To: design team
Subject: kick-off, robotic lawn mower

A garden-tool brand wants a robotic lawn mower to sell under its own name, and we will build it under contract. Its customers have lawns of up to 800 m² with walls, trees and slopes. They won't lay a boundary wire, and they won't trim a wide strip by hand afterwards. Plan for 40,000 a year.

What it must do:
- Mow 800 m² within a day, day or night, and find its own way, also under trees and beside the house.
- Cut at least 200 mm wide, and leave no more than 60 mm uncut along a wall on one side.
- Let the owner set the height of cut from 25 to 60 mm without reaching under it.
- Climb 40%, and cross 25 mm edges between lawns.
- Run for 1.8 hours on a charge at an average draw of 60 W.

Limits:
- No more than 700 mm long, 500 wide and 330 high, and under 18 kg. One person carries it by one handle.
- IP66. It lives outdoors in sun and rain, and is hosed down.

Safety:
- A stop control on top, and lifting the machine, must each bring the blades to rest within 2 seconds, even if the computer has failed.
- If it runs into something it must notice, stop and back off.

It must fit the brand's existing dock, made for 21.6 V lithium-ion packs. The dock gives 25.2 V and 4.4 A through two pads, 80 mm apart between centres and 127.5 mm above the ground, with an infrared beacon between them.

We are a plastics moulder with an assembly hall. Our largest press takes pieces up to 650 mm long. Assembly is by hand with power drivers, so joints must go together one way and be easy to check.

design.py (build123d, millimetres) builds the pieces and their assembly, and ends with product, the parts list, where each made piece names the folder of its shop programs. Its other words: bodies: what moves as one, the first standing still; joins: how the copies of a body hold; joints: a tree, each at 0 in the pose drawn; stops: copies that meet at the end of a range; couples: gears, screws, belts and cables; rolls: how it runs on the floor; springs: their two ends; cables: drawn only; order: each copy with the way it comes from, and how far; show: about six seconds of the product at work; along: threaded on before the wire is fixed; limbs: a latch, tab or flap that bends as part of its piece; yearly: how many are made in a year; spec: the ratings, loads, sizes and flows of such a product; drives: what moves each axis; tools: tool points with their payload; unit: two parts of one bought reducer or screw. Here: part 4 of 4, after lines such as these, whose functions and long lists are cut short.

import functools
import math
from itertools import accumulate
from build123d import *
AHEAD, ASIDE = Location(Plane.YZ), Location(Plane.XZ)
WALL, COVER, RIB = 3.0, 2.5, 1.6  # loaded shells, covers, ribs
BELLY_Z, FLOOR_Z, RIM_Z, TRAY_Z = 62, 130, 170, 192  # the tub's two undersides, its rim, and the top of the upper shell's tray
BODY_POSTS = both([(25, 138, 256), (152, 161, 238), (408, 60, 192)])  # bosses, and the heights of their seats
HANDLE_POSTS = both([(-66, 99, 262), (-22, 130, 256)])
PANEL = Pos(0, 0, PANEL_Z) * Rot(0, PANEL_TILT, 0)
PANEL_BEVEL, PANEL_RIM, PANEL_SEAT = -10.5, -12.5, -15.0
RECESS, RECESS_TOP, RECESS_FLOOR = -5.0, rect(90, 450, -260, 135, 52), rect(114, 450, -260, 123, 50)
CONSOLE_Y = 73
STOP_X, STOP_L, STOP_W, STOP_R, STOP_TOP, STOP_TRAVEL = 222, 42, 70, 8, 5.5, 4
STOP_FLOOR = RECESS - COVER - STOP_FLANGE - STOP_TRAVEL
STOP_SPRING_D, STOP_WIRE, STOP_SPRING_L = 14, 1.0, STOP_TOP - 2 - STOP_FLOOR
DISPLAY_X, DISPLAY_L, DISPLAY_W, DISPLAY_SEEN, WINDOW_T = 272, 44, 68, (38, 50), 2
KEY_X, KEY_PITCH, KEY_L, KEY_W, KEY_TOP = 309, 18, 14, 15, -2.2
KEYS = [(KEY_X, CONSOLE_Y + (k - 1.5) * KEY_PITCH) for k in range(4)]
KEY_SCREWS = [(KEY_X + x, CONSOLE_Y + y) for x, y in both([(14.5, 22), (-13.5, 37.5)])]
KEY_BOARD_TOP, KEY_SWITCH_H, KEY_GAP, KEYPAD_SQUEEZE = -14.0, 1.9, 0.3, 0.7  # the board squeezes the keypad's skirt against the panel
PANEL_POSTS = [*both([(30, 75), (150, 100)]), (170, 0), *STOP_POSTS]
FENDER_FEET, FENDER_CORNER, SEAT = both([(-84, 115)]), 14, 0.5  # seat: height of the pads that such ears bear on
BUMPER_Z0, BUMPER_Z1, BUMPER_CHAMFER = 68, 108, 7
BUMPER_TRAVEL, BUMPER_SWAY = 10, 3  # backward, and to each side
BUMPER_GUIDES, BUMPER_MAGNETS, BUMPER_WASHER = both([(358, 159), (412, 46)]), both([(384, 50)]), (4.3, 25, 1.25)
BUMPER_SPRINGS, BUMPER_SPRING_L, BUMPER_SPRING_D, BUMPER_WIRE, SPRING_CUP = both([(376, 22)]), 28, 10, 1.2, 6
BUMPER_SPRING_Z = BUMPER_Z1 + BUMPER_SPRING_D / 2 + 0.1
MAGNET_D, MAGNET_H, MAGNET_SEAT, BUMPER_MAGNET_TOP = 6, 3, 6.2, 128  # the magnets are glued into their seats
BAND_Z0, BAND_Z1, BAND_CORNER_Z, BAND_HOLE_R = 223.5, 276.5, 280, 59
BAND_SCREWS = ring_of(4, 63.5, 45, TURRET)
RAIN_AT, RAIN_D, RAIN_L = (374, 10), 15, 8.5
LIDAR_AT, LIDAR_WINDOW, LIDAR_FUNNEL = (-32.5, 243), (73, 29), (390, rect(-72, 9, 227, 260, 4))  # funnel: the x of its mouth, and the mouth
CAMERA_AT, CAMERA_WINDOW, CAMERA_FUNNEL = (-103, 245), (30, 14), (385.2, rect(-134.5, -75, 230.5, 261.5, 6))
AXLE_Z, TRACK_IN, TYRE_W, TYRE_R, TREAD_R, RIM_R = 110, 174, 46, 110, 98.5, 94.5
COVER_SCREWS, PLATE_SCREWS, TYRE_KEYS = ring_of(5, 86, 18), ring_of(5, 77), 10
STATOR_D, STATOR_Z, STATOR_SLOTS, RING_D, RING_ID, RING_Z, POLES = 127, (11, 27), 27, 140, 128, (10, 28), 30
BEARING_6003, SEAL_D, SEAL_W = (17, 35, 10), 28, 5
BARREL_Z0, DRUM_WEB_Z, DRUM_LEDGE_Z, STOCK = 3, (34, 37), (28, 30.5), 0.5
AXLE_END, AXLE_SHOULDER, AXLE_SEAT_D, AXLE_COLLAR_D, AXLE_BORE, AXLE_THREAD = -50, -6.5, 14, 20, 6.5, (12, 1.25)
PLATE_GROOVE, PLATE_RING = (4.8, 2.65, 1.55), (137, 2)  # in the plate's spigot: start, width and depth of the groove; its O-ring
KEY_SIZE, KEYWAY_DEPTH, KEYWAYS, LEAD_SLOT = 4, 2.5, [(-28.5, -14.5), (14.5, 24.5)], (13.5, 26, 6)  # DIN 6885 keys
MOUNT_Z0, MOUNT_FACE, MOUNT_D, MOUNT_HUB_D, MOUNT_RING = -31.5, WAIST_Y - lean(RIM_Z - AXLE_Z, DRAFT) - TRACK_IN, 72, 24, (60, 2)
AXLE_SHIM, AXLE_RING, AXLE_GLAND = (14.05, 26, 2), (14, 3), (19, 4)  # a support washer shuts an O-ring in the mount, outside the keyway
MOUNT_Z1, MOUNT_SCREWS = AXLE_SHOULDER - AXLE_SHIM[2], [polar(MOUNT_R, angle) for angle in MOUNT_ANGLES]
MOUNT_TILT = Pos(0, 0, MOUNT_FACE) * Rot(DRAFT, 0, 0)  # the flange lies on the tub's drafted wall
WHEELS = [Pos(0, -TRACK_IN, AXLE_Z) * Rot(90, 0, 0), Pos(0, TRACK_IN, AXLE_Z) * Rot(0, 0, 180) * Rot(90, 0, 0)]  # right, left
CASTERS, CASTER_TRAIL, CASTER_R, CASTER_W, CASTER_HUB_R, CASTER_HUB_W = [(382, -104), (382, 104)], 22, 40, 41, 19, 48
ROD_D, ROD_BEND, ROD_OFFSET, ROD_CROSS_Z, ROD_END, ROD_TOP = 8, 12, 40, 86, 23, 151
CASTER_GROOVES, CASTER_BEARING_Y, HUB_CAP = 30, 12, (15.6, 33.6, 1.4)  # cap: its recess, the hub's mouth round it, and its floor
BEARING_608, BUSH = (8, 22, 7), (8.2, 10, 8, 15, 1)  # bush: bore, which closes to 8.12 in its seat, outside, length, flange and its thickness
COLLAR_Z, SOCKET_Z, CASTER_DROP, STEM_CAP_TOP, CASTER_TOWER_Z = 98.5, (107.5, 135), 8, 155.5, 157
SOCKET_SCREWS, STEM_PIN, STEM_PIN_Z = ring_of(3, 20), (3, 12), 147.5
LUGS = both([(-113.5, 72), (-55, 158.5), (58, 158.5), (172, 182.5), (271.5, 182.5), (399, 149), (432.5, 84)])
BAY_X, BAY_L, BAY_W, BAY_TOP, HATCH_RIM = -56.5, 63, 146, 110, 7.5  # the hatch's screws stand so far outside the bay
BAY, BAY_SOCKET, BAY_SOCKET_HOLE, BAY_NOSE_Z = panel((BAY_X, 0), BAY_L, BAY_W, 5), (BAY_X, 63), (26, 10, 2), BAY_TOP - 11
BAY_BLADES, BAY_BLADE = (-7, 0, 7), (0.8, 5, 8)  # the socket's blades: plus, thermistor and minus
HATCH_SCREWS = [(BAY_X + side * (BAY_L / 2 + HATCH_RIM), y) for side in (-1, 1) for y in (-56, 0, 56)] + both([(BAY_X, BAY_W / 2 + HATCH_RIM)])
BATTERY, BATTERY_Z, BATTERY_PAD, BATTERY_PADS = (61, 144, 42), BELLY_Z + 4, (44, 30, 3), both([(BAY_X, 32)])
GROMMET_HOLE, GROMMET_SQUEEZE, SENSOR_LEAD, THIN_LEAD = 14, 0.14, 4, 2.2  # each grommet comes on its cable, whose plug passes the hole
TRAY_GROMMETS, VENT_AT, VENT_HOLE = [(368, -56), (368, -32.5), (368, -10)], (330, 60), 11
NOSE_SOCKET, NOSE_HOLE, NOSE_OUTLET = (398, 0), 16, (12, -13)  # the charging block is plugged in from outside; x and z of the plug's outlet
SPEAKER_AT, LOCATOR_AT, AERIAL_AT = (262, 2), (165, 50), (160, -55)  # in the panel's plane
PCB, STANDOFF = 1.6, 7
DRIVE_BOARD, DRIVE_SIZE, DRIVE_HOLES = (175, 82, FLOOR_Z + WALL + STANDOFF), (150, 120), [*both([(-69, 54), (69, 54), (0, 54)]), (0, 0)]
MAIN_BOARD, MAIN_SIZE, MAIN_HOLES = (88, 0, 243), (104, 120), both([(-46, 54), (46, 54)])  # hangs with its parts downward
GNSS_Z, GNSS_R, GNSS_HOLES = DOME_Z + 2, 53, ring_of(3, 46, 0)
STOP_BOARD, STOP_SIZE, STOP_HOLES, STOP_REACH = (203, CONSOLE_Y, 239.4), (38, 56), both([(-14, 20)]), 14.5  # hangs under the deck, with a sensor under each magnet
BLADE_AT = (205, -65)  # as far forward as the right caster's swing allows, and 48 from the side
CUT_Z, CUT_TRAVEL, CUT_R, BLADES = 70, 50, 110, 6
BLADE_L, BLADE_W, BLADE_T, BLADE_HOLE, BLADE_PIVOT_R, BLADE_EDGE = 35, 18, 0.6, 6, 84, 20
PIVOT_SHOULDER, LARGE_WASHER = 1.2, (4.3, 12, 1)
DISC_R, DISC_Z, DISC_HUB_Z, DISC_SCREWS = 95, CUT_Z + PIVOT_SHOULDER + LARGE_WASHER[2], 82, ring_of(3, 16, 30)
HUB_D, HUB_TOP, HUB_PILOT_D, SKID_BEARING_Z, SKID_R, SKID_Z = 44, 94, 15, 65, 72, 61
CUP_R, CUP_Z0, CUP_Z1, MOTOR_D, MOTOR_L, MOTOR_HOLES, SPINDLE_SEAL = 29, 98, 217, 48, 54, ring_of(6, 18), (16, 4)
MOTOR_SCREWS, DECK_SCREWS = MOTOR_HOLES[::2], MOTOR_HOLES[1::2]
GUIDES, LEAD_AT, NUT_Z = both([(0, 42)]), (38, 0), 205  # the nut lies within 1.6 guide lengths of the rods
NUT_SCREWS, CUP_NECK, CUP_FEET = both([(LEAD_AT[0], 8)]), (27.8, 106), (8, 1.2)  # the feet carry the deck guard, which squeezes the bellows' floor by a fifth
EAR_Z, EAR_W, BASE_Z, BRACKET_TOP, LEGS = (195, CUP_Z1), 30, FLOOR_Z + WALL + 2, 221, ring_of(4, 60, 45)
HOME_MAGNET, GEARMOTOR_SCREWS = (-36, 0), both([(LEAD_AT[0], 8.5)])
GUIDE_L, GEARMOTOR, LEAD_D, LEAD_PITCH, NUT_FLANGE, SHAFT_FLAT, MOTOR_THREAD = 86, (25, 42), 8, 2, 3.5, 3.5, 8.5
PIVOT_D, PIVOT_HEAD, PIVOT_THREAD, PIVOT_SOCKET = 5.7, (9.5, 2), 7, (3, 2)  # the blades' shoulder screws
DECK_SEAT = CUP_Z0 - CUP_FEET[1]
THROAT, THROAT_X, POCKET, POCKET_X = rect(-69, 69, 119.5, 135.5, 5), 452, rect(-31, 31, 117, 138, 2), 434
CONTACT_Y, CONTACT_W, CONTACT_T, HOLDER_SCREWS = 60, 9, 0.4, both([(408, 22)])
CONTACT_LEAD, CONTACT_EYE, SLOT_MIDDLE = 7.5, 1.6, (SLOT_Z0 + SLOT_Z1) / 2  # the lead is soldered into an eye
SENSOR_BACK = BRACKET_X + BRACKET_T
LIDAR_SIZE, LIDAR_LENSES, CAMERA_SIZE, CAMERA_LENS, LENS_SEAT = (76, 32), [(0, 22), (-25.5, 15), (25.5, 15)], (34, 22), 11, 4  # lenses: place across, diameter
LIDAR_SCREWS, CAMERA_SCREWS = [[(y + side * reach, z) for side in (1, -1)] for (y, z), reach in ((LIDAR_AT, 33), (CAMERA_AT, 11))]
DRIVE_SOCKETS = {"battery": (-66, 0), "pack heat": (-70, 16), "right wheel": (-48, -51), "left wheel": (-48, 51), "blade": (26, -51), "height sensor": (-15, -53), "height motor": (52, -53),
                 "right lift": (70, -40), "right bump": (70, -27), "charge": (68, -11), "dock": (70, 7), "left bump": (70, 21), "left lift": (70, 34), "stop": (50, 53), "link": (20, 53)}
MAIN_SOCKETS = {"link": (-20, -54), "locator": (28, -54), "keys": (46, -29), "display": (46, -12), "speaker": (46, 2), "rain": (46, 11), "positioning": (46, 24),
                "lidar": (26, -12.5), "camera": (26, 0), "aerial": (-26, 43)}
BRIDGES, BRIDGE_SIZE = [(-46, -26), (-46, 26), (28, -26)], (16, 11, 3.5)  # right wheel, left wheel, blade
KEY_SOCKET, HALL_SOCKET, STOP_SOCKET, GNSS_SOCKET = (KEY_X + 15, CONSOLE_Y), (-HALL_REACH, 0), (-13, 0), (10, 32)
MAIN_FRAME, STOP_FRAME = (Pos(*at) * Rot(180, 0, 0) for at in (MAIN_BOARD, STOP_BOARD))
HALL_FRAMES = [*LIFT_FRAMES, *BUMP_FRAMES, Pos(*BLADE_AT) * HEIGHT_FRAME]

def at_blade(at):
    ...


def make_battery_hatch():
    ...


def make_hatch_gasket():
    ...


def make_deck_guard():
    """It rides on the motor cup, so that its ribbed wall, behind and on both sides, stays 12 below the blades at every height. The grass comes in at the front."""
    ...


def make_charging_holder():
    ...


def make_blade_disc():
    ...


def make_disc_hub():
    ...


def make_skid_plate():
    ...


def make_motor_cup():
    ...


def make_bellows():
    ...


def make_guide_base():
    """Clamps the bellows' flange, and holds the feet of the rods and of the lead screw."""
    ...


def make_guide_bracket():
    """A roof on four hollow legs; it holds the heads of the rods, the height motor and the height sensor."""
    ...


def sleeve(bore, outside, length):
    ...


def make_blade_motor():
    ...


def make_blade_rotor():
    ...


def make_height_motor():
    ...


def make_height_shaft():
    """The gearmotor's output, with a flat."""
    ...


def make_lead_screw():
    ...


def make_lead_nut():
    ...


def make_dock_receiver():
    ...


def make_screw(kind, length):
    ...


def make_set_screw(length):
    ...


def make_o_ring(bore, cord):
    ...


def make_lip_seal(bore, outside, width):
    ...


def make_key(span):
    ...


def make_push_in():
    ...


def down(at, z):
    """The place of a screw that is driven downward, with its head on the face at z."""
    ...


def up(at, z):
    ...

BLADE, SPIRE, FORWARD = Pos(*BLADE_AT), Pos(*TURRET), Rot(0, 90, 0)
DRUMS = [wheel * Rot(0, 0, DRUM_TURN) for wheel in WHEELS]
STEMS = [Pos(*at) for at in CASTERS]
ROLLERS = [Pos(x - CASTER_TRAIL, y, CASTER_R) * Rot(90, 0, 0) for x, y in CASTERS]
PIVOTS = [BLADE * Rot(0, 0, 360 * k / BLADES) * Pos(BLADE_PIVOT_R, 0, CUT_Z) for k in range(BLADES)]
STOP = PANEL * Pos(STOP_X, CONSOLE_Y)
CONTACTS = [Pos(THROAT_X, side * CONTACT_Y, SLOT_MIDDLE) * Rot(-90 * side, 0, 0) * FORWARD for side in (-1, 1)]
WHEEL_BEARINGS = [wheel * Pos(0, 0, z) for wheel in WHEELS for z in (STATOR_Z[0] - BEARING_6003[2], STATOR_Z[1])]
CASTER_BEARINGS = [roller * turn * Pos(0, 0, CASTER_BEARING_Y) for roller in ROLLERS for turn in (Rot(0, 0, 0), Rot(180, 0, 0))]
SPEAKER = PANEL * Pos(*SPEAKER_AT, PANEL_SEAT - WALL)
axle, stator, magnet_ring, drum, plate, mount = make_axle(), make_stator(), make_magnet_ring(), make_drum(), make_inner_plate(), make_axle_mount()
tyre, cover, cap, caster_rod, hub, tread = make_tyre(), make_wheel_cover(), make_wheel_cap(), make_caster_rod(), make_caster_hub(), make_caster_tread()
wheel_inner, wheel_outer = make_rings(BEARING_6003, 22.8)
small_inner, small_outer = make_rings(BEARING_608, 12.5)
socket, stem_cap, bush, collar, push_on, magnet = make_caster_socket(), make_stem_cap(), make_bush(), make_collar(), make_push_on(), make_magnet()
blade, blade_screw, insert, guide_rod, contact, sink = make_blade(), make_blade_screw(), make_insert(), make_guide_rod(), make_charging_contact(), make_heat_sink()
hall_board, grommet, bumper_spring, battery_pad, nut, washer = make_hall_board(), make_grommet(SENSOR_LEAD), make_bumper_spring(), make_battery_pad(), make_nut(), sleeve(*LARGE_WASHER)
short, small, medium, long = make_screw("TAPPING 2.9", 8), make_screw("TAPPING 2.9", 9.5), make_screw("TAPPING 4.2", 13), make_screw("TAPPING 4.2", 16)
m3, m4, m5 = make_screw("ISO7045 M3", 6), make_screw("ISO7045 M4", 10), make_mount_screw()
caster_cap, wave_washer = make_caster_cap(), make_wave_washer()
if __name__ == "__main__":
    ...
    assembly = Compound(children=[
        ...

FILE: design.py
        *[Pos(*at, BATTERY_Z + BATTERY[2]) * battery_pad for at in BATTERY_PADS],  # Battery pad
        make_battery_hatch(),  # Battery hatch-1
        Pos(0, 0, BELLY_Z - 1.4) * make_hatch_gasket(),  # Hatch gasket-1
        *[up(at, BELLY_Z - WALL) * small for at in HATCH_SCREWS],  # Hatch screw
        make_charging_holder(),  # Charging holder-1
        *[up(at, FLOOR_Z - SEAT - COVER) * small for at in HOLDER_SCREWS],  # Holder screw
        *[place * contact for place in CONTACTS],  # Charging contact
        *[place * Pos(0, 0, CONTACT_T) * short for place in CONTACTS],  # Contact screw
        make_dock_receiver(),  # Dock receiver-1
        *[wheel * axle for wheel in WHEELS],  # Axle
        *[wheel * Pos(AXLE_COLLAR_D / 2 - KEYWAY_DEPTH, 0) * make_key(KEYWAYS[1]) for wheel in WHEELS],  # Stator key
        *[wheel * Pos(AXLE_SEAT_D / 2 - KEYWAY_DEPTH, 0) * make_key(KEYWAYS[0]) for wheel in WHEELS],  # Axle key
        *[wheel * stator for wheel in WHEELS],  # Stator
        *[wheel * magnet_ring for wheel in WHEELS],  # Magnet ring
        *[place * wheel_inner for place in WHEEL_BEARINGS],  # Wheel bearing inner
        *[place * wheel_outer for place in WHEEL_BEARINGS],  # Wheel bearing outer
        *[wheel * Pos(0, 0, STATOR_Z[0]) * wave_washer for wheel in WHEELS],  # Wave washer
        *[place * drum for place in DRUMS],  # Drum
        *[place * plate for place in DRUMS],  # Inner plate
        *[place * up(at, 0) * m4 for place in DRUMS for at in PLATE_SCREWS],  # Plate screw
        *[wheel * Pos(0, 0, PLATE_GROOVE[0] + PLATE_GROOVE[1] / 2) * make_o_ring(*PLATE_RING) for wheel in WHEELS],  # Plate O-ring
        *[wheel * Pos(0, 0, STATOR_Z[0] - BEARING_6003[2] - SEAL_W) * make_lip_seal(BEARING_6003[0], SEAL_D, SEAL_W) for wheel in WHEELS],  # Axle seal
        *[wheel * tyre for wheel in WHEELS],  # Tyre
        *[wheel * cover for wheel in WHEELS],  # Wheel cover
        *[place * up(at, DRUM_LEDGE_Z[0]) * small for place in DRUMS for at in COVER_SCREWS],  # Cover screw
        *[wheel * cap for wheel in WHEELS],  # Wheel cap
        *[wheel * Pos(0, 0, MOUNT_Z1) * sleeve(*AXLE_SHIM) for wheel in WHEELS],  # Support washer
        *[wheel * Pos(0, 0, MOUNT_Z1 - AXLE_GLAND[1] / 2) * make_o_ring(*AXLE_RING) for wheel in WHEELS],  # Axle O-ring
        *[wheel * mount for wheel in WHEELS],  # Axle mount
        *[wheel * MOUNT_TILT * Pos(0, 0, MOUNT_RING[1] / 4) * make_o_ring(*MOUNT_RING) for wheel in WHEELS],  # Mount O-ring
        *[wheel * MOUNT_TILT * up(at, -WALL) * m5 for wheel in WHEELS for at in MOUNT_SCREWS],  # Mount screw
        *[wheel * up((0, 0), MOUNT_Z0) * sleeve(13, 24, 2.5) for wheel in WHEELS],  # Axle washer
        *[wheel * up((0, 0), MOUNT_Z0 - 2.5) * nut for wheel in WHEELS],  # Axle nut
        *[stem * socket for stem in STEMS],  # Caster socket
        *[stem * up(at, FLOOR_Z - WALL) * medium for stem in STEMS for at in SOCKET_SCREWS],  # Socket screw
        *[stem * place * bush for stem in STEMS for place in (up((0, 0), SOCKET_Z[0]), down((0, 0), SOCKET_Z[1]))],  # Caster bush
        *[stem * caster_rod for stem in STEMS],  # Caster rod
        *[stem * Pos(0, 0, COLLAR_Z) * collar for stem in STEMS],  # Collar
        *[stem * Pos(ROD_D / 2 + 5, 0, COLLAR_Z + ROD_D / 2) * FORWARD * make_set_screw(5) for stem in STEMS],  # Collar screw
        *[stem * stem_cap for stem in STEMS],  # Stem cap
        *[stem * ASIDE * Pos(0, STEM_PIN_Z, -STEM_PIN[1] / 2) * sleeve(STEM_PIN[0] - 1.2, STEM_PIN[0] + 0.06, STEM_PIN[1]) for stem in STEMS],  # Stem pin
        *[stem * Pos(0, 0, STEM_CAP_TOP - MAGNET_H) * magnet for stem in STEMS],  # Lift magnet
        *[roller * hub for roller in ROLLERS],  # Caster hub
        *[roller * tread for roller in ROLLERS],  # Caster tread
        *[place * small_inner for place in CASTER_BEARINGS],  # Caster bearing inner
        *[place * small_outer for place in CASTER_BEARINGS],  # Caster bearing outer
        *[place * Pos(0, 0, BEARING_608[2] + HUB_CAP[2]) * push_on for place in CASTER_BEARINGS],  # Push-on washer
        *[place * Pos(0, 0, -CASTER_BEARING_Y) * caster_cap for place in CASTER_BEARINGS],  # Caster cap
        BLADE * make_guide_base(),  # Guide base-1
        *[BLADE * Pos(*at, BRACKET_TOP + 2 - GUIDE_L) * guide_rod for at in GUIDES],  # Guide rod
        BLADE * make_guide_bracket(),  # Guide bracket-1
        *[BLADE * down(at, BASE_Z + WALL + COVER) * long for at in LEGS],  # Leg screw
        BLADE * make_height_motor(),  # Height motor-1
        *[BLADE * up(at, BRACKET_TOP - WALL) * m3 for at in GEARMOTOR_SCREWS],  # Height motor screw
        BLADE * Pos(*LEAD_AT) * make_height_shaft(),  # Height shaft-1
        BLADE * Pos(*LEAD_AT) * make_lead_screw(),  # Lead screw-1
        BLADE * make_lead_nut(),  # Lead nut-1
        *[BLADE * down(at, NUT_Z + NUT_FLANGE) * small for at in NUT_SCREWS],  # Nut screw
        BLADE * make_motor_cup(),  # Motor cup-1
        *[BLADE * place * bush for at in GUIDES for place in (up(at, EAR_Z[0]), down(at, EAR_Z[1]))],  # Guide bush

        BLADE * Pos(*HOME_MAGNET, CUP_Z1 - MAGNET_H) * magnet,  # Home magnet-1
        BLADE * make_bellows(),  # Bellows-1
        BLADE * make_blade_motor(),  # Blade motor-1
        BLADE * make_blade_rotor(),  # Blade rotor-1
        *[BLADE * up(at, DECK_SEAT) * m4 for at in MOTOR_SCREWS],  # Motor screw
        *[BLADE * up(at, DECK_SEAT - WALL) * make_screw("ISO7045 M4", 14) for at in DECK_SCREWS],  # Deck screw
        BLADE * Pos(0, 0, CUP_Z0 + WALL - SPINDLE_SEAL[1]) * make_lip_seal(ROD_D, *SPINDLE_SEAL),  # Spindle seal-1
        BLADE * make_disc_hub(),  # Disc hub-1
        BLADE * Pos(SHAFT_FLAT + 6, 0, HUB_TOP - 3) * FORWARD * make_set_screw(6),  # Hub screw-1
        BLADE * make_blade_disc(),  # Blade disc-1
        *[BLADE * up(at, DISC_HUB_Z - WALL) * m4 for at in DISC_SCREWS],  # Disc screw
        *[pivot * up((0, 0), DISC_Z - CUT_Z) * insert for pivot in PIVOTS],  # Disc insert
        *[pivot * Pos(0, 0, PIVOT_SHOULDER) * washer for pivot in PIVOTS],  # Blade washer
        *[pivot * blade for pivot in PIVOTS],  # Blade
        *[pivot * blade_screw for pivot in PIVOTS],  # Blade screw
        BLADE * make_skid_plate(),  # Skid plate-1
        BLADE * Pos(0, 0, SKID_BEARING_Z) * small_inner,  # Skid bearing inner-1
        BLADE * Pos(0, 0, SKID_BEARING_Z) * small_outer,  # Skid bearing outer-1
        BLADE * up((0, 0), SKID_BEARING_Z) * make_push_in(),  # Push-in ring-1
        BLADE * up((0, 0), SKID_BEARING_Z) * washer,  # Skid washer-1
        BLADE * up((0, 0), SKID_BEARING_Z - 1) * make_screw("ISO7380 M4", 8),  # Skid screw-1
        BLADE * make_deck_guard(),  # Deck guard-1
    ])


# ================================================================ Product
GREY, SLATE, ORANGE, DARK, BLACK = "#4a505a plastic", "#606064 plastic", "#f26a1b plastic", "#3a3a3c plastic", "#1c1c1e plastic"
UP, DOWN, FRONT, BACK, LEFT, RIGHT = [0, 0, 1], [0, 0, -1], [1, 0, 0], [-1, 0, 0], [0, 1, 0], [0, -1, 0]
PANEL_UP, PANEL_DOWN = list(Plane(PANEL).z_dir), list(-Plane(PANEL).z_dir)
SIDES = ["right", "left"]
MADE = {
    "Chassis tub": ("PP-GF30", BLACK), "Shell seal": ("silicone", "grey rubber"), "Upper shell": ("PC-ABS", BLACK), "Body": ("ASA", GREY), "Handle liner": ("ASA", BLACK),
    "Top panel": ("PC", SLATE), "Rear fender": ("ASA", GREY), "Side strip": ("ASA", ORANGE), "Bumper": ("ASA", ORANGE), "Bumper spring": ("stainless steel 304", "stainless steel"),
    "Turret wall": ("ASA", ORANGE), "Side guard": ("ASA", GREY), "Sensor band": ("ASA", ORANGE), "Sensor trim": ("ASA", ORANGE), "Turret ring": ("ASA", "#c9cacc paint"),
    "Light ring": ("PC", "#7ccf6a plastic"), "Light gasket": ("foam", "black foam"), "Centre cap": ("PC", "#505052 plastic"), "Sensor bracket": ("aluminium 5052-H32", "aluminium"),
    "Stop button": ("ASA", "#e8413c plastic"), "Stop spring": ("stainless steel 304", "stainless steel"), "Stop base": ("ASA", BLACK), "Stop board": ("FR4", "green plastic"), "Display window": ("PC", "clear"),
    "Keypad": ("silicone", "#77787c rubber"), "Key board": ("FR4", "green plastic"), "Drive board": ("FR4", "green plastic"), "Main board": ("FR4", "green plastic"),
    "Positioning board": ("FR4", "green plastic"), "Hall board": ("FR4", "green plastic"), "Heat sink": ("aluminium 6063-T6", "aluminium"),
    "Speaker foam": ("foam", "black foam"), "Battery pad": ("foam", "black foam"), "Battery hatch": ("PP-GF30", BLACK), "Hatch gasket": ("foam", "black foam"),
    "Charging holder": ("ASA", BLACK), "Charging contact": ("phosphor bronze", "nickel"),
    "Axle": ("steel C45", "zinc steel"), "Drum": ("aluminium A380", "aluminium"), "Inner plate": ("aluminium A380", "aluminium"), "Axle mount": ("aluminium A380", "aluminium"),
    "Tyre": ("TPU", ORANGE), "Wheel cover": ("ASA", "#47474a plastic"), "Wheel cap": ("PP", "#47474a plastic"),
    "Caster socket": ("PA6-GF30", BLACK), "Caster rod": ("stainless steel 304", "stainless steel"), "Stem cap": ("PA6", "white plastic"),
    "Caster hub": ("PA6-GF30", BLACK), "Caster cap": ("PA6", DARK), "Caster tread": ("rubber EPDM", "black rubber"),
    "Guide base": ("PA6-GF30", DARK), "Guide bracket": ("PA6-GF30", DARK), "Motor cup": ("PA6-GF30", DARK), "Bellows": ("rubber EPDM", "black rubber"),
    "Disc hub": ("aluminium 6061-T6", "aluminium"), "Blade disc": ("PA6-GF30", BLACK), "Blade": ("stainless steel 420", "stainless steel"),
    "Blade screw": ("stainless steel 304", "stainless steel"), "Skid plate": ("PA6-GF30", DARK), "Deck guard": ("PP-GF30", BLACK)}
# The machine screws and set screws of the wheels, the casters and the disc, and the blade screws, have a nylon locking patch on their thread
STANDARD = {
    "TAPPING 4.2x16": ["Lug screw", "Leg screw"], "TAPPING 4.2x13": ["Handle screw", "Bumper screw", "Socket screw"],
    "TAPPING 2.9x9.5": ["Fender screw", "Strip screw", "Turret screw", "Guard screw", "Bracket screw", "Hatch screw", "Holder screw", "Cover screw", "Nut screw"],
    "TAPPING 2.9x13": ["Band screw"], "TAPPING 2.9x8": ["Key board screw", "Drive board screw", "Main board screw", "Positioning screw", "Hall board screw", "Stop board screw", "Contact screw"],
    "ISO7045 M3x6": ["Sensor screw", "Height motor screw"], "ISO7045 M4x10": ["Plate screw", "Disc screw"], "ISO7380 M4x8": ["Skid screw"],
    "ISO4026 M4x5": ["Collar screw"], "ISO4026 M4x6": ["Hub screw"], "ISO10511 M12x1.25": ["Axle nut"], "ISO7089 M12": ["Axle washer"],
    "INSERT M4x6": ["Disc insert"], "MAGNET 6x3": ["Bumper magnet", "Stop magnet", "Lift magnet", "Home magnet"],
    "ORING 137x2": ["Plate O-ring"], "ORING 60x2": ["Mount O-ring"], "ORING 14x3": ["Axle O-ring"]}


def bought(name, material, finish, grams, holes=()):
    threads = [{"male": False, "d": d, "pitch": {3: 0.5, 4: 0.7}[d], "from": list(a), "to": list(b)} for d, a, b in holes]
    return {"bought": name, "material": material, "finish": finish, "grams": grams, **({"threads": threads} if threads else {})}


def special_screw(name, grams, d, pitch, length):
    return {**bought(name, "stainless steel 304", "stainless steel", grams), "threads": [{"male": True, "d": d, "pitch": pitch, "from": [0, 0, 0], "to": [0, 0, -length]}]}


def sensor_holes(places):
    return [(3, (SENSOR_BACK, *at), (SENSOR_BACK + 6, *at)) for at in places]


LIDAR, CAMERA = "solid-state LiDAR module 9 to 28 V 3 W, USB, IP67", "camera module 140 degrees 5 V 1 W, USB, IP67"
HUB_MOTOR = "frameless outer-rotor brushless motor 24 V 60 W, 27 slots, 30 poles, with Hall sensors"
BLADE_MOTOR, HEIGHT_MOTOR = "brushless motor 24 V 100 W 2800 rpm with Hall sensors", "geared DC motor 24 V 4 W 120 rpm with encoder"
BATTERY_SOCKET = "sealed snap-in blind-mate battery socket, two poles of 20 A and one signal pole, with its leads"
LEAD_SCREW, BUSHING = "lead screw Tr8x2 with machined ends and an acetal nut", "flanged polymer plain bush 8 x 10 x 9"
UNITS = {
    **{f"{name} grommet": bought(f"sealing grommet {bore} x {GROMMET_HOLE}", "rubber EPDM", "black rubber", 1.2) for name, bore in (("Sensor", SENSOR_LEAD), ("Rain", THIN_LEAD))},
    "Battery socket": bought(BATTERY_SOCKET, "PA6", BLACK, 8), "Battery contact": bought(BATTERY_SOCKET, "brass", "brass", 0.3),
    "Nose socket": bought("sealed snap-in bulkhead socket, five poles of 8 A, IP67, with its leads", "PA6", BLACK, 7), "Nose plug": bought("sealed right-angle plug, five poles of 8 A, IP67", "PA6", BLACK, 6),
    "Support washer": bought("support washer DIN 988 14 x 26 x 2", "stainless steel 420", "stainless steel", 6), "Stem pin": bought("spring pin ISO 8752 3 x 12", "stainless spring steel 301", "stainless steel", 0.4),
    "Push-in ring": bought("push-in retaining ring for a bore of 22", "stainless spring steel 301", "stainless steel", 0.4), "Wave washer": bought("wave washer 17.2 x 22 x 0.3, 1.6 high when free", "stainless spring steel 301", "stainless steel", 0.35),
    "Motor screw": special_screw("self-sealing pan head screw M4 x 10 with O-ring and locking patch", 1.8, 4, 0.7, 10),
    "Deck screw": special_screw("self-sealing pan head screw M4 x 14 with O-ring and locking patch", 2.2, 4, 0.7, 14), "Mount screw": special_screw("socket cap screw M5 x 12 with captive washer and locking patch", 3.6, 5, 0.8, 11),
    "Vent": bought("push-in pressure vent 11 with PTFE membrane", "PA6", BLACK, 1.2),
    "Body screw": special_screw("self-sealing thread-forming screw 4.2 x 13 with captive O-ring", 1.9, 4.2, -1.4, 13), "Panel screw": special_screw("self-sealing thread-forming screw 2.9 x 9.5 with captive O-ring", 0.7, 2.9, -1.1, 9.5),
    "Bumper washer": bought("mudguard washer 4.3 x 25 x 1.25", "stainless steel 304", "stainless steel", 4.7), "Strip washer": bought("mudguard washer 3.2 x 18 x 1", "stainless steel 304", "stainless steel", 1.9),
    **{name: bought("large washer 4.3 x 12 x 1", "stainless steel 304", "stainless steel", 0.8) for name in ("Skid washer", "Blade washer")},
    **{f"{name} bearing {ring}": bought(f"sealed ball bearing {size}", "bearing steel 100Cr6", "steel", grams * share) for ring, share in (("inner", 0.3), ("outer", 0.7))
       for name, size, grams in (("Wheel", "6003-2RS 17 x 35 x 10", 40), ("Caster", "608-2RS 8 x 22 x 7", 12), ("Skid", "608-2RS 8 x 22 x 7", 12))},
    "Lidar": bought(LIDAR, "aluminium", "#15171c paint", 130, sensor_holes(LIDAR_SCREWS)), "Lidar lens": bought(LIDAR, "glass", "#1d3a66 paint", 3), "Lidar side lens": bought(LIDAR, "glass", "#1d3a66 paint", 1),
    "Camera": bought(CAMERA, "aluminium", "#15171c paint", 38, sensor_holes(CAMERA_SCREWS)), "Camera lens": bought(CAMERA, "glass", "#1d3a66 paint", 1),
    "Thermal pad": bought("self-adhesive thermal pad 54 x 26 x 1.2", "silicone", "grey rubber", 4), "Rain sensor": bought("rain sensor with two stainless pins 3.3 V", "stainless steel 304", "stainless steel", 4),
    "Display": bought("LCD 2.4 inch 3.3 V", "glass", "#10141c paint", 16), "Antenna": bought("active dual-band satellite patch antenna 60, with filter and amplifier of 28 dB, 3.3 V", "ceramic", "#d8cfb8 paint", 55),
    "Mobile antenna": bought("self-adhesive mobile antenna 700 to 2700 MHz, 70 x 20, with U.FL lead", "PET", BLACK, 1.5),
    "Warning label": bought("weatherproof self-adhesive label 90 x 50 that warns to keep children away while it mows", "PET", "#f5c518 plastic", 1.9),
    "Bridge chip": bought("three-phase bridge DRV8332 50 V 8 A", "epoxy", BLACK, 2), "Processor": bought("vision processor with memory and core regulators in its package, BGA 17 x 17, 3.3 V 2 W", "epoxy", BLACK, 1.2),
    "Speaker": bought("waterproof speaker 36, 8 ohm 1 W", "ABS", BLACK, 14), "Dock receiver": bought("infrared docking receiver 3.3 V, potted", "PC", "#0e0e12 plastic", 18),
    "Locator battery": bought("lithium polymer cell 3.7 V 1 Ah with protection and thermistor", "aluminium", "aluminium", 21),
    "Battery": bought("lithium-ion battery pack 21.6 V 6 Ah with protection board, fuse and thermistor", "PC-ABS", DARK, 800),
    "Stator": bought(HUB_MOTOR, "electrical steel", "copper", 1250), "Magnet ring": bought(HUB_MOTOR, "steel", "nickel", 335),
    "Stator key": bought("parallel key DIN 6885 A 4 x 4 x 10", "steel C45", "steel", 1.2), "Axle key": bought("parallel key DIN 6885 A 4 x 4 x 14", "steel C45", "steel", 1.7),
    "Axle seal": bought("shaft seal 17 x 28 x 5", "rubber NBR", "black rubber", 4), "Spindle seal": bought("shaft seal 8 x 16 x 4", "rubber NBR", "black rubber", 1.5),
    "Caster bush": bought(BUSHING, "acetal (POM)", "#d9c98a plastic", 0.5), "Guide bush": bought(BUSHING, "acetal (POM)", "#d9c98a plastic", 0.5),
    "Collar": bought("shaft collar DIN 705 A8", "stainless steel 304", "stainless steel", 9, [(4, (ROD_D, 0, ROD_D / 2), (ROD_D / 2, 0, ROD_D / 2))]),
    "Push-on washer": bought("push-on retaining washer 8", "stainless spring steel 301", "stainless steel", 0.4), "Guide rod": bought("hardened ground shaft 8 x 86", "stainless steel 420", "stainless steel", 34),
    "Height motor": bought(HEIGHT_MOTOR, "steel", "zinc steel", 95, [(3, (*at, BRACKET_TOP), (*at, BRACKET_TOP + 5)) for at in GEARMOTOR_SCREWS]), "Height shaft": bought(HEIGHT_MOTOR, "steel", "steel", 2),
    "Lead screw": bought(LEAD_SCREW, "stainless steel 304", "stainless steel", 25), "Lead nut": bought(LEAD_SCREW, "acetal (POM)", "white plastic", 2),
    "Blade motor": bought(BLADE_MOTOR, "aluminium", "black paint", 330, [(4, (*at, CUP_Z0 + WALL), (*at, CUP_Z0 + WALL + MOTOR_THREAD)) for at in MOTOR_HOLES]), "Blade rotor": bought(BLADE_MOTOR, "steel", "steel", 140)}
PIECES = {**{name: {"folder": name.lower().replace(" ", "_"), "material": material, "finish": finish} for name, (material, finish) in MADE.items()},
          **{name: {"bought": size} for size, names in STANDARD.items() for name in names}, **UNITS}
for name in ("Charging contact", "Push-on washer", "Push-in ring", "Wave washer"):
    PIECES[name]["flexible"] = True
PIECES["Blade screw"]["threads"] = [{"male": True, "d": 4, "pitch": 0.7, "from": [0, 0, PIVOT_SHOULDER], "to": [0, 0, PIVOT_SHOULDER + PIVOT_THREAD]}]


def one(*names, side=0):
    return [f"{name}-{side + 1}" for name in names]


def many(name, count, side=0):
    return [f"{name}-{side * count + k + 1}" for k in range(count)]


def spot(place, *at):
    """A point of that frame, in the mower's own."""
    return list((place * Pos(*at)).position)


def put(copies, way=None, travel=30):
    return {"put": copies, **({"from": way, "travel": travel} if way else {})}


def built(name, steps, way, travel):
    """A group that is built aside, and the step that puts it in."""
    return [{"group": name, "steps": steps}, put(["@" + name], way, travel)]


def bearing(name, number):
    return [f"{name} bearing inner-{number}", f"{name} bearing outer-{number}"]


def wheel_steps(k):
    out, inward = (RIGHT, LEFT)[k], (LEFT, RIGHT)[k]
    own, radial, side = functools.partial(one, side=k), (FRONT, BACK)[k], SIDES[k]
    normal = list(-Plane(WHEELS[k] * MOUNT_TILT).z_dir)
    return [*built(f"{side} hub motor", [
        put(own("Drum")), put(bearing("Wheel", 2 * k + 2), inward, 45),
        *built(f"{side} stator", [put(own("Axle")), put(own("Stator key"), radial), put(own("Stator", "Magnet ring"), out, 45)], inward, 50),  # the ring is bonded into the drum before the stator goes in
        put(own("Wave washer"), inward, 65), *built(f"{side} plate", [put(own("Inner plate")), put(own("Axle seal"), out), put(bearing("Wheel", 2 * k + 1), out), put(own("Plate O-ring"), out)], inward, 65),
        put(many("Plate screw", len(PLATE_SCREWS), k), inward), put(own("Tyre"), out, 55), put(own("Wheel cover"), out), put(many("Cover screw", len(COVER_SCREWS), k), inward, 45), put(own("Wheel cap"), out),
        put(own("Support washer"), inward, 50), put(own("Axle O-ring"), inward, 50), put(own("Axle key"), radial, 130), put(own("Axle mount"), inward, 50), put(own("Mount O-ring"), inward),
        put(own("Axle washer"), inward), put(own("Axle nut"), inward)], out, 70),
        put(many("Mount screw", len(MOUNT_SCREWS), k), normal, 45)]


def caster_steps(k):
    own, side = functools.partial(one, side=k), SIDES[k]
    return [*built(f"{side} caster stem", [
        put(own("Caster rod")), put(own("Collar"), UP, 60), put(own("Collar screw"), FRONT),
        *built(f"{side} socket", [put(own("Caster socket")), put([f"Caster bush-{2 * k + 1}"], DOWN), put([f"Caster bush-{2 * k + 2}"], UP)], UP, 50),
        put(own("Stem cap"), UP), put(own("Stem pin"), LEFT), put(own("Lift magnet"), UP)], DOWN, 110),
        put(many("Socket screw", len(SOCKET_SCREWS), k), DOWN), put([f"Push-on washer-{2 * k + 1}"], LEFT, 50), put([f"Caster cap-{2 * k + 1}"], LEFT, 55),
        *built(f"{side} caster wheel", [put(own("Caster hub")), put(own("Caster tread"), LEFT, 50),  # the tread is moulded over the hub, and not pushed on
                                        put(bearing("Caster", 2 * k + 1), RIGHT), put(bearing("Caster", 2 * k + 2), LEFT)], LEFT, 50),
        put([f"Caster cap-{2 * k + 2}"], LEFT, 10), put([f"Push-on washer-{2 * k + 2}"], LEFT, 10)]


CUTTER_STEPS = [
    put(one("Guide base")), put(many("Guide rod", 2), UP),
    *built("carrier", [
        put(one("Motor cup")), put(one("Spindle seal"), UP, 125), put(["Guide bush-1", "Guide bush-3"], DOWN, 15), put(["Guide bush-2", "Guide bush-4"], UP), put(one("Home magnet"), UP),
        put(one("Blade motor", "Blade rotor"), UP, 140), put(many("Motor screw", 3), DOWN), put(one("Lead screw", "Lead nut"), UP, 85), put(many("Nut screw", 2), UP)], UP, 165),
    *built("height drive", [put(one("Guide bracket")), put(one("Height motor", "Height shaft"), UP), put(many("Height motor screw", 2), DOWN), put(["Hall board-5"], UP), put(["Hall board screw-5"], UP)], UP, 95),
    put(one("Bellows"), DOWN, 75)]
CONSOLE_STEPS = [
    put(one("Top panel")), put(one("Display window", "Warning label"), PANEL_UP), put(one("Display"), PANEL_DOWN), put(one("Keypad"), PANEL_DOWN), put(one("Key board"), PANEL_DOWN), put(many("Key board screw", len(KEY_SCREWS)), PANEL_DOWN),
    *built("stop button", [put(one("Stop button")), put(many("Stop magnet", 2), PANEL_DOWN)], PANEL_DOWN, 30), put(one("Stop spring"), PANEL_DOWN), put(one("Stop base"), PANEL_DOWN)]
TOP_STEPS = [
    put(one("Upper shell")), put(many("Sensor grommet", 2) + one("Rain grommet"), UP), *built("console", CONSOLE_STEPS, UP, 70),
    put(many("Panel screw", len(PANEL_POSTS)), PANEL_DOWN), put(one("Stop board"), DOWN), put(many("Stop board screw", len(STOP_HOLES)), DOWN),
    put(one("Speaker foam"), PANEL_DOWN), put(one("Speaker"), PANEL_DOWN), put(one("Locator battery", "Mobile antenna"), PANEL_DOWN),
    *built("computer", [put(one("Main board")), put(one("Processor"), DOWN), put(["Heat sink-4"], DOWN)], DOWN, 85), put(many("Main board screw", len(MAIN_HOLES)), DOWN),
    *built("positioning unit", [put(one("Positioning board")), put(one("Antenna"), UP)], UP, 30), put(many("Positioning screw", len(GNSS_HOLES)), UP),
    *built("sensors", [put(one("Sensor bracket")), put(one("Thermal pad"), FRONT), put(one("Lidar", "Lidar lens") + many("Lidar side lens", 2), FRONT), put(one("Camera", "Camera lens"), FRONT),
                       put(many("Sensor screw", 4), BACK)], UP, 90), put(many("Bracket screw", 2), UP),
    *built("turret wall", [put(one("Turret wall")), put(one("Side guard"), RIGHT), put(many("Guard screw", 2), LEFT)], RIGHT, 110), put(many("Turret screw", 2), UP),
    *built("body", [put(one("Body")), put(one("Handle liner"), DOWN, 60), put(many("Handle screw", len(HANDLE_POSTS)), DOWN)], UP, 240), put(many("Body screw", len(BODY_POSTS)), DOWN, 75),
    *built("sensor band", [put(one("Sensor band")), put(one("Sensor trim"), FRONT), put(one("Rain sensor"), UP)], UP, 70), put(one("Light gasket"), UP),
    *built("antenna lid", [put(one("Light ring")), put(one("Centre cap"), UP)], UP, 30), put(many("Band screw", len(BAND_SCREWS)), UP), put(one("Turret ring"), UP)]
ORDER = [
    put(one("Chassis tub")), put(one("Battery socket") + many("Battery contact", len(BAY_BLADES)), DOWN, 65), put(one("Nose socket", "Vent"), DOWN), put(many("Hall board", 4), UP, 45), put(many("Hall board screw", 4), UP),
    *built("cutting module", CUTTER_STEPS, UP, 115), put(many("Leg screw", len(LEGS)), UP, 100),
    *wheel_steps(0), *wheel_steps(1),
    *built("drive board", [put(one("Drive board")), put(many("Bridge chip", len(BRIDGES)), UP), put(many("Heat sink", len(BRIDGES)), UP)], UP, 45), put(many("Drive board screw", len(DRIVE_HOLES)), UP),
    put(one("Shell seal"), UP), *built("top", TOP_STEPS, UP, 215), put(many("Lug screw", len(LUGS)), DOWN),
    put(one("Deck guard"), DOWN, 60), put(many("Deck screw", 3), DOWN), put(one("Disc hub"), DOWN), put(one("Hub screw"), FRONT),
    *built("battery", [put(one("Battery")), put(many("Battery pad", 2), UP)], DOWN, 60), *built("hatch", [put(one("Battery hatch")), put(one("Hatch gasket"), UP)], DOWN, 30), put(many("Hatch screw", len(HATCH_SCREWS)), DOWN),
    *built("charging block", [put(one("Charging holder")), put(one("Dock receiver"), FRONT, 45), put(many("Charging contact", 2), FRONT), put(many("Contact screw", 2), FRONT)], FRONT, 80), put(many("Holder screw", 2), DOWN),
    put(one("Nose plug"), DOWN),
    *built("bumper", [put(one("Bumper")), put(many("Bumper magnet", 2), UP), put(many("Bumper spring", 2), UP), put(one("Side strip"), LEFT), put(one("Strip washer"), RIGHT), put(one("Strip screw"), RIGHT)], DOWN, 75),
    put(many("Bumper washer", len(BUMPER_GUIDES)), DOWN), put(many("Bumper screw", len(BUMPER_GUIDES)), DOWN),
    *caster_steps(0), *caster_steps(1), put(one("Rear fender"), BACK, 150), put(many("Fender screw", 4), DOWN),
    *built("disc", [put(one("Blade disc")), put(many("Disc insert", BLADES), DOWN), put(many("Blade washer", BLADES), DOWN), put(many("Blade", BLADES), DOWN), put(many("Blade screw", BLADES), DOWN)], DOWN, 30), put(many("Disc screw", 3), DOWN),
    *built("skid plate", [put(one("Skid plate")), put(bearing("Skid", 1), DOWN), put(one("Push-in ring"), DOWN)], DOWN, 30), put(one("Skid washer"), DOWN), put(one("Skid screw"), DOWN)]

BODIES = {
    "chassis": one("Chassis tub"), "bumper": one("Bumper", "Side strip", "Strip washer", "Strip screw") + many("Bumper magnet", 2),
    "stop button": one("Stop button") + many("Stop magnet", 2), "lead screw": one("Lead screw", "Height shaft"),
    "carrier": one("Motor cup", "Blade motor", "Spindle seal", "Lead nut", "Home magnet", "Bellows", "Deck guard") + many("Guide bush", 4) + many("Motor screw", 3) + many("Deck screw", 3) + many("Nut screw", 2),
    "disc": one("Blade rotor", "Disc hub", "Hub screw", "Blade disc", "Skid bearing inner", "Skid washer", "Skid screw") + many("Disc screw", 3) + [copy for name in ("Disc insert", "Blade washer", "Blade screw") for copy in many(name, BLADES)],
    "skid plate": one("Skid plate", "Skid bearing outer", "Push-in ring"), **{f"blade {k + 1}": one("Blade", side=k) for k in range(BLADES)}}
JOINTS = [
    {"name": "height", "type": "slide", "on": "chassis", "moves": "carrier", "at": [*BLADE_AT, NUT_Z], "axis": UP, "range": [-CUT_TRAVEL, 0]},
    {"name": "lead screw", "type": "hinge", "on": "chassis", "moves": "lead screw", "at": [*at_blade(LEAD_AT), NUT_Z], "axis": UP},
    {"name": "disc", "type": "hinge", "on": "carrier", "moves": "disc", "at": [*BLADE_AT, CUP_Z0], "axis": DOWN},  # it turns the way that tightens the skid screw
    {"name": "skid plate", "type": "hinge", "on": "disc", "moves": "skid plate", "at": [*BLADE_AT, SKID_BEARING_Z], "axis": UP},
    *[{"name": f"blade {k + 1}", "type": "hinge", "on": "disc", "moves": f"blade {k + 1}", "at": spot(pivot, 0, 0, BLADE_T / 2), "axis": UP} for k, pivot in enumerate(PIVOTS)],
    {"name": "bumper", "type": "slide", "on": "chassis", "moves": "bumper", "at": [BUMPER_SPRINGS[0][0], 0, BUMPER_Z1], "axis": BACK, "range": [0, BUMPER_TRAVEL]},
    {"name": "stop", "type": "slide", "on": "chassis", "moves": "stop button", "at": spot(STOP, 0, 0, RECESS), "axis": PANEL_DOWN, "range": [0, STOP_TRAVEL]}]
STOPS = [("height", 0, "Guide bush-2", "Guide bracket-1"), ("height", -CUT_TRAVEL, "Guide bush-1", "Guide base-1"), ("bumper", 0, "Bumper-1", "Chassis tub-1"), ("bumper", BUMPER_TRAVEL, "Bumper-1", "Chassis tub-1"),
         ("stop", 0, "Stop button-1", "Top panel-1"), ("stop", STOP_TRAVEL, "Stop button-1", "Stop base-1")]
JOINS = {
    "glue": [one(*pair) for pair in [
        ("Side strip", "Bumper"), ("Top panel", "Upper shell"), ("Sensor trim", "Sensor band"), ("Rain sensor", "Sensor band"),
        ("Centre cap", "Light ring"), ("Display window", "Top panel"), ("Warning label", "Top panel"), ("Display", "Top panel"), ("Speaker foam", "Upper shell"), ("Speaker", "Speaker foam"), ("Locator battery", "Upper shell"),
        ("Dock receiver", "Charging holder"), ("Thermal pad", "Sensor bracket"), ("Mobile antenna", "Upper shell"), ("Home magnet", "Motor cup")]]
    + [[copy, f"{holder}-1"] for name, holder in [("Battery pad", "Battery"), ("Bumper magnet", "Bumper"), ("Stop magnet", "Stop button")] for copy in many(name, 2)] + list(zip(many("Heat sink", 4), many("Bridge chip", 3) + one("Processor"))),
    "solder": [[chip, "Drive board-1"] for chip in many("Bridge chip", 3)] + [one("Processor", "Main board"), one("Antenna", "Positioning board")],
    "press": [one(*pair) for pair in [("Spindle seal", "Motor cup"), ("Stop base", "Top panel"), ("Skid bearing outer", "Skid plate"), ("Push-in ring", "Skid plate")]]  # the rings' teeth bite
    + [[copy, f"{holder}-1"] for name, count, holder in [("Guide rod", 2, "Guide base"), ("Guide bush", 4, "Motor cup"), ("Disc insert", BLADES, "Blade disc")] for copy in many(name, count)],  # the knurled inserts are pressed in hot
    "snap": [one(name, "Chassis tub") for name in ("Battery socket", "Nose socket", "Vent")] + [[copy, "Upper shell-1"] for copy in many("Sensor grommet", 2) + one("Rain grommet")]
    + [one("Turret ring", "Sensor band"), one("Nose plug", "Nose socket")],
    "overmould": []}
for k, side in enumerate(SIDES):
    own = functools.partial(one, side=k)
    BODIES[f"{side} wheel"] = (own("Drum", "Inner plate", "Magnet ring", "Plate O-ring", "Axle seal", "Tyre", "Wheel cover", "Wheel cap") + many("Wheel bearing outer", 2, k)
                               + many("Plate screw", len(PLATE_SCREWS), k) + many("Cover screw", len(COVER_SCREWS), k))
    BODIES[f"{side} caster"] = own("Caster rod", "Collar", "Collar screw", "Stem cap", "Stem pin", "Lift magnet") + many("Caster bearing inner", 2, k) + many("Caster cap", 2, k) + many("Push-on washer", 2, k)
    BODIES[f"{side} caster wheel"] = own("Caster hub", "Caster tread") + many("Caster bearing outer", 2, k)
    JOINTS += [
        {"name": f"{side} wheel", "type": "hinge", "on": "chassis", "moves": f"{side} wheel", "at": spot(WHEELS[k], 0, 0, TYRE_W / 2), "axis": LEFT},
        {"name": f"{side} caster", "type": "turn-slide", "on": "chassis", "moves": f"{side} caster", "at": [*CASTERS[k], FLOOR_Z], "axis": DOWN, "range": [0, CASTER_DROP], "lifted": True, "holds_by": "load"},
        {"name": f"{side} caster wheel", "type": "hinge", "on": f"{side} caster", "moves": f"{side} caster wheel", "at": spot(ROLLERS[k], 0, 0, 0), "axis": LEFT}]
    STOPS += [(f"{side} caster.slide", 0, f"Collar-{k + 1}", f"Caster bush-{2 * k + 1}"), (f"{side} caster.slide", CASTER_DROP, f"Stem cap-{k + 1}", f"Caster bush-{2 * k + 2}")]
    JOINS["glue"] += [own("Magnet ring", "Drum"), own("Lift magnet", "Stem cap")]
    JOINS["snap"] += [own("Wheel cap", "Wheel cover")]
    JOINS["overmould"] += [own("Caster tread", "Caster hub")]
    JOINS["press"] += [own("Stator", "Axle"), own("Axle seal", "Inner plate"), own("Stem cap", "Caster rod"), own("Stem pin", "Caster rod"), *zip(many("Wheel bearing outer", 2, k), own("Inner plate", "Drum")),
                       *([copy, *own(seat)] for name, seat in [("Caster bush", "Caster socket"), ("Push-on washer", "Caster rod"), ("Caster bearing outer", "Caster hub")]
                         for copy in many(name, 2, k))]


def lead(d, colour, *corners, start="chassis"):
    """A cable from corner to corner, with each bend rounded. Its first point lies on the body start."""
    spots = [Vector(*corner) for corner in corners]
    ways = [(b - a).normalized() for a, b in zip(spots, spots[1:])]
    through = [(spots[0], ways[0])]
    for corner, a, b in zip(spots[1:], ways, ways[1:]):
        back = 3.1 * d * math.tan(math.radians(a.get_angle(b)) / 2)
        through += [(corner - a * back, a), (corner + b * back, b)]
    through.append((spots[-1], ways[-1]))
    return {"d": d, "finish": colour + " rubber", "through": [[start if k == 0 else "chassis", [round(v, 1) for v in at], [round(v, 3) for v in way]] for k, (at, way) in enumerate(through)]}


def to_drive(name, z, height=6):
    """The last two corners of a cable that comes in at height z and drops into that socket of the drive board."""
    x, y, top = spot(Pos(*DRIVE_BOARD), *DRIVE_SOCKETS[name], PCB + height)
    return (x, y, z), (x, y, top)


def to_main(name, z, height=6):
    x, y, top = spot(MAIN_FRAME, *MAIN_SOCKETS[name], PCB + height)
    return (x, y, z), (x, y, top)


def out_of(frame, at, *heights):
    return [spot(frame, *at, z) for z in heights]


def to_plug(y, z, *xs):
    """The last corners of a lead that enters the nose plug's outlet, so far off its middle."""
    return [spot(Pos(*NOSE_SOCKET, FLOOR_Z), NOSE_OUTLET[0] + x, y, NOSE_OUTLET[1] + z) for x in xs]


def hall_lead(k, rise):
    return out_of(HALL_FRAMES[k], HALL_SOCKET, PCB + 6, PCB + 6 + rise)


# Rails: the battery gives 21.6 V, 2.8 A while mowing and 13 A at the peak, through a 15 A fuse and the main switch on the drive board. The fourth key or the dock closes that switch,
#   and the controller holds it until the mower is switched off. The dock gives 25.2 V 4.4 A through the two contacts, a 6.3 A fuse and a switch that the controller opens by the pack's voltage and thermistor.
#   The drive board makes 12 V 0.5 A for the gate drives and 3.3 V 0.1 A for its controller and all Hall sensors. The link takes 21.6 V through a 1.5 A fuse to the main board, which passes it on to the LiDAR (0.5 A fuse)
#   and makes 5 V 2 A (camera, speaker, locator's charger) and twice 3.3 V 1 A: for the processor, and for radios, display, keys and positioning board. The locator battery keeps the second up when the pack is off or out.
# Wheel motors (4 A peak each) and blade motor (4.6 A): one 8 A three-phase bridge each, with a shunt; three phases and five Hall wires in one cable. A hub motor's terminals are latched into their plug once the lead is through the tub's wall.
# Height motor (0.4 A): a 3.6 A H-bridge; its encoder and the home sensor go to the controller. The lead screw locks itself.
# Blade: a latch lets its bridge run and holds off three transistors that otherwise short its windings, which stops the disc from 2800 rpm in under a second. The stop button (two channels), both casters hanging for 0.2 s,
#   the controller (tilt, bump) or a loss of supply clears the latch, and only a new start sets it. One hanging caster is uneven ground and stops nothing; the wheels stay driven, so that the mower can back out.
# Wheels: while the stop button is down, gates short their windings whatever the controller does; after that the controller holds them where they stand.
# Hall sensors have fixed thresholds (lift: 10 mT standing, 2 hanging, switching at 5; bump: switching 2.6 into the stroke), and a broken core reads as pressed, hanging or bumped.
#   The bumper is the last resort: the LiDAR slows the mower to 0.3 m/s near what it sees, and from that speed the wheels and springs stop it within the stroke.
#   A jump in wheel current, read at the shunts, also counts as a hit if the mower stops gaining ground; reversing keeps to 0.3 m/s.
# Each cable is sheathed and holds all the cores of its socket; only the leads of the charging contacts and of the locator battery are single wires.
# Bump sensors and dock receiver: inputs of the drive board. LiDAR, camera, rain sensor, positioning board, mobile antenna, display, keys, speaker and locator battery: sockets of the main board.
CABLES = [
    *[lead(d, colour, *out_of(Pos(*BAY_SOCKET), (x, 0), BAY_TOP + WALL + 6, z), *to_drive(name, z, height)) for name, d, colour, x, z, height in (("battery", 5, "red", -4, 173, 11), ("pack heat", THIN_LEAD, "grey", 6, 162, 6))],
    lead(5.5, "black", *out_of(WHEELS[0], (0, 0), 12, -72), (60, -40, 173), *to_drive("right wheel", 173, 10)),
    lead(5.5, "black", *out_of(WHEELS[1], (0, 0), 12, -72), (60, 115, 173), *to_drive("left wheel", 173, 10)),
    *[lead(d, colour, *out_of(wheel, (x, y), 12, z), spot(wheel, -38, y, z)) for wheel in WHEELS
      for d, colour, x, y, z in ((1.5, "yellow", -1.3, -1.6, 22.1), (1.5, "green", -1.3, 0, 22.1), (1.5, "blue", -1.3, 1.6, 22.1), (2, "grey", 1.2, 0, 24.3))],  # out of their sheath: the three phases, and the Hall sensors' lead
    lead(5, "black", (*BLADE_AT, CUP_Z0 + WALL + MOTOR_L), (*BLADE_AT, 231), (BLADE_AT[0], 66, 231), (BLADE_AT[0], 66, 199), *to_drive("blade", 199, 10), start="carrier"),  # its loop over the drive board pays out the carrier's travel
    lead(3, "black", *[spot(BLADE, LEAD_AT[0], y, z) for y, z in ((10.5, 261), (23, 261), (23, 229))], (230, -15, 229), *to_drive("height motor", 200)),

    lead(3.5, "grey", *hall_lead(4, 11.2), (148, -80, 246.8), (152, 5, 230), *to_drive("height sensor", 205)),
    lead(3.5, "grey", *hall_lead(0, 11.5), *to_drive("right lift", 184)), lead(3.5, "grey", *hall_lead(1, 11.5), *to_drive("left lift", 184)),
    lead(3.5, "grey", *hall_lead(2, 16), *to_drive("right bump", 160)), lead(3.5, "grey", *hall_lead(3, 16), *to_drive("left bump", 160)),
    lead(3.5, "grey", *out_of(STOP_FRAME, STOP_SOCKET, PCB + 6, 28), (130, 70, 205), (215, 105, 178), *to_drive("stop", 178)),  # this and the link let the top be lifted by 80, and unplugged
    *[lead(THIN_LEAD, colour, (THROAT_X, side * (CONTACT_Y - CONTACT_LEAD), SLOT_MIDDLE), (438, side * (CONTACT_Y - CONTACT_LEAD), SLOT_MIDDLE), (424, side * 34, 118), *to_plug(side * 1.5, -1.5, 10, 0))
      for side, colour in ((1, "red"), (-1, "black"))],
    lead(2.5, "grey", (POCKET_X, 0, SLOT_MIDDLE - 4), (428, 0, SLOT_MIDDLE - 4), *to_plug(0, 1.8, 7, 0)),
    *[lead(d, colour, *out_of(Pos(*NOSE_SOCKET, FLOOR_Z), (0, y), 8, z - FLOOR_Z), *to_drive(name, z, height)) for name, d, colour, y, z, height in (("charge", 4.5, "red", -2, 166, 9), ("dock", 2.5, "grey", 2.5, 172, 6))],
    lead(4.5, "black", *to_main("link", 182, 7)[::-1], *to_drive("link", 182, 7)),
    lead(SENSOR_LEAD, "black", (*TRAY_GROMMETS[1], LIDAR_AT[1] - LIDAR_SIZE[1] / 2), (*TRAY_GROMMETS[1], 172), (275, 12, 176), *to_main("lidar", 190, 7)),
    lead(SENSOR_LEAD, "black", (360, CAMERA_AT[0], CAMERA_AT[1] - CAMERA_SIZE[1] / 2), (360, CAMERA_AT[0], 218), (*TRAY_GROMMETS[0], 218), (*TRAY_GROMMETS[0], 168), (272, 2, 168), *to_main("camera", 178)),
    lead(THIN_LEAD, "grey", (*RAIN_AT, BAND_CORNER_Z - RAIN_L), (*RAIN_AT, 220), (*TRAY_GROMMETS[2], 206), (*TRAY_GROMMETS[2], 179), (280, 4, 189), *to_main("rain", 203)),
    lead(3.5, "black", *out_of(SPIRE, GNSS_SOCKET, GNSS_Z - 6, 196), (275, -5, 196), (146, -3, 194), *to_main("positioning", 208)),
    lead(3.5, "grey", *out_of(PANEL, KEY_SOCKET, KEY_BOARD_TOP - PCB - 6, -34), *to_main("keys", 212)),
    lead(3.5, "white", *out_of(PANEL, (DISPLAY_X, CONSOLE_Y), RECESS - WINDOW_T - 5.5, -35), *to_main("display", 218)),
    lead(3.5, "black", *out_of(SPEAKER, (0, 0), -10, -28), *to_main("speaker", 208)),
    lead(1.2, "black", *out_of(PANEL, AERIAL_AT, PANEL_SEAT - WALL - 0.5, -42), *to_main("aerial", 226, 2)),
    *[lead(1.2, colour, *out_of(PANEL, (LOCATOR_AT[0], LOCATOR_AT[1] + side * 10), PANEL_SEAT - WALL - 6, -44), *[(x + 2 * side, y, z) for x, y, z in to_main("locator", 222 + 2 * side)])
      for side, colour in ((-1, "red"), (0, "black"), (1, "white"))]]

product = {
    "name": "Robotic lawn mower with a sensor turret",
    "yearly": 40000,
    "pieces": PIECES,
    "bodies": BODIES,
    "joins": [[*pair, how] for how, pairs in JOINS.items() for pair in pairs],
    "joints": JOINTS,
    "stops": [{"joint": joint, "at": at, "between": pair} for joint, at, *pair in STOPS],
    "couples": [{"follows": "lead screw", "drive": "height", "ratio": -360 / LEAD_PITCH, "between": one("Lead screw", "Lead nut"), "unit": True}],
    "drives": [*[{"joint": f"{side} wheel", "by": one("Stator", "Magnet ring", side=k), "rated": 4, "peak": 9, "speed": 340} for k, side in enumerate(SIDES)],
               {"joint": "disc", "by": one("Blade motor", "Blade rotor"), "rated": 0.2, "peak": 0.34, "speed": 16800},
               {"joint": "height", "by": one("Height motor", "Height shaft"), "rated": 100, "peak": 250, "speed": 4}],
    "tools": [{"on": "Blade disc-1", "at": [*BLADE_AT, CUT_Z], "payload_kg": 0}],
    "rolls": {"along": FRONT, "wheels": [[f"{side} {joint}", f"{tyre}-{k + 1}"] for joint, tyre in (("wheel", "Tyre"), ("caster wheel", "Caster tread")) for k, side in enumerate(SIDES)]},
    "limbs": [{"name": f"key {k + 1}", "of": "Keypad-1", "box": [[x - KEY_L / 2 - 0.2, y - KEY_W / 2 - 0.2, KEY_BOARD_TOP + 1], [x + KEY_L / 2 + 0.2, y + KEY_W / 2 + 0.2, 0]],
               "at": spot(PANEL, x - KEY_L / 2 - 1.5, y, RECESS - COVER), "axis": LEFT, "range": [0, 3.5]} for k, (x, y) in enumerate(KEYS)],
    "springs": [*[{"copy": copy, "from": ["chassis", [x, y, BUMPER_SPRING_Z]], "to": ["bumper", [x + BUMPER_SPRING_L, y, BUMPER_SPRING_Z]]} for copy, (x, y) in zip(many("Bumper spring", 2), BUMPER_SPRINGS)],
                {"copy": "Stop spring-1", "from": ["chassis", spot(STOP, 0, 0, STOP_FLOOR)], "to": ["stop button", spot(STOP, 0, 0, STOP_FLOOR + STOP_SPRING_L)]},
                {"copy": "Bellows-1", "from": ["chassis", [*BLADE_AT, BASE_Z]], "to": ["carrier", [*BLADE_AT, CUP_Z0]]}],  # the bellows is a seal that stretches with the carrier, and no spring
    "cables": CABLES,
    "order": ORDER,
    "show": [{"light": True, "seconds": 0.3}, {"move": {"height": -35, "disc": 720}, "seconds": 1.3}, {"move": {"roll": 500, "disc": 4320}, "seconds": 2.6, "steady": True}, {"move": {"bumper": BUMPER_TRAVEL, "disc": 4680}, "seconds": 0.3},
             {"move": {"roll": 350, "bumper": 0, "height": 0, "disc": 5400, **{f"{side} caster.turn": 180 for side in SIDES}}, "seconds": 1.4}, {"move": {"stop": STOP_TRAVEL}, "seconds": 0.3}],
    "spec": {"size": [624, 445, 295], "grams": 15700, "volts": 21.6, "watts": 60, "ip": 66, "run_hours": 1.8}}
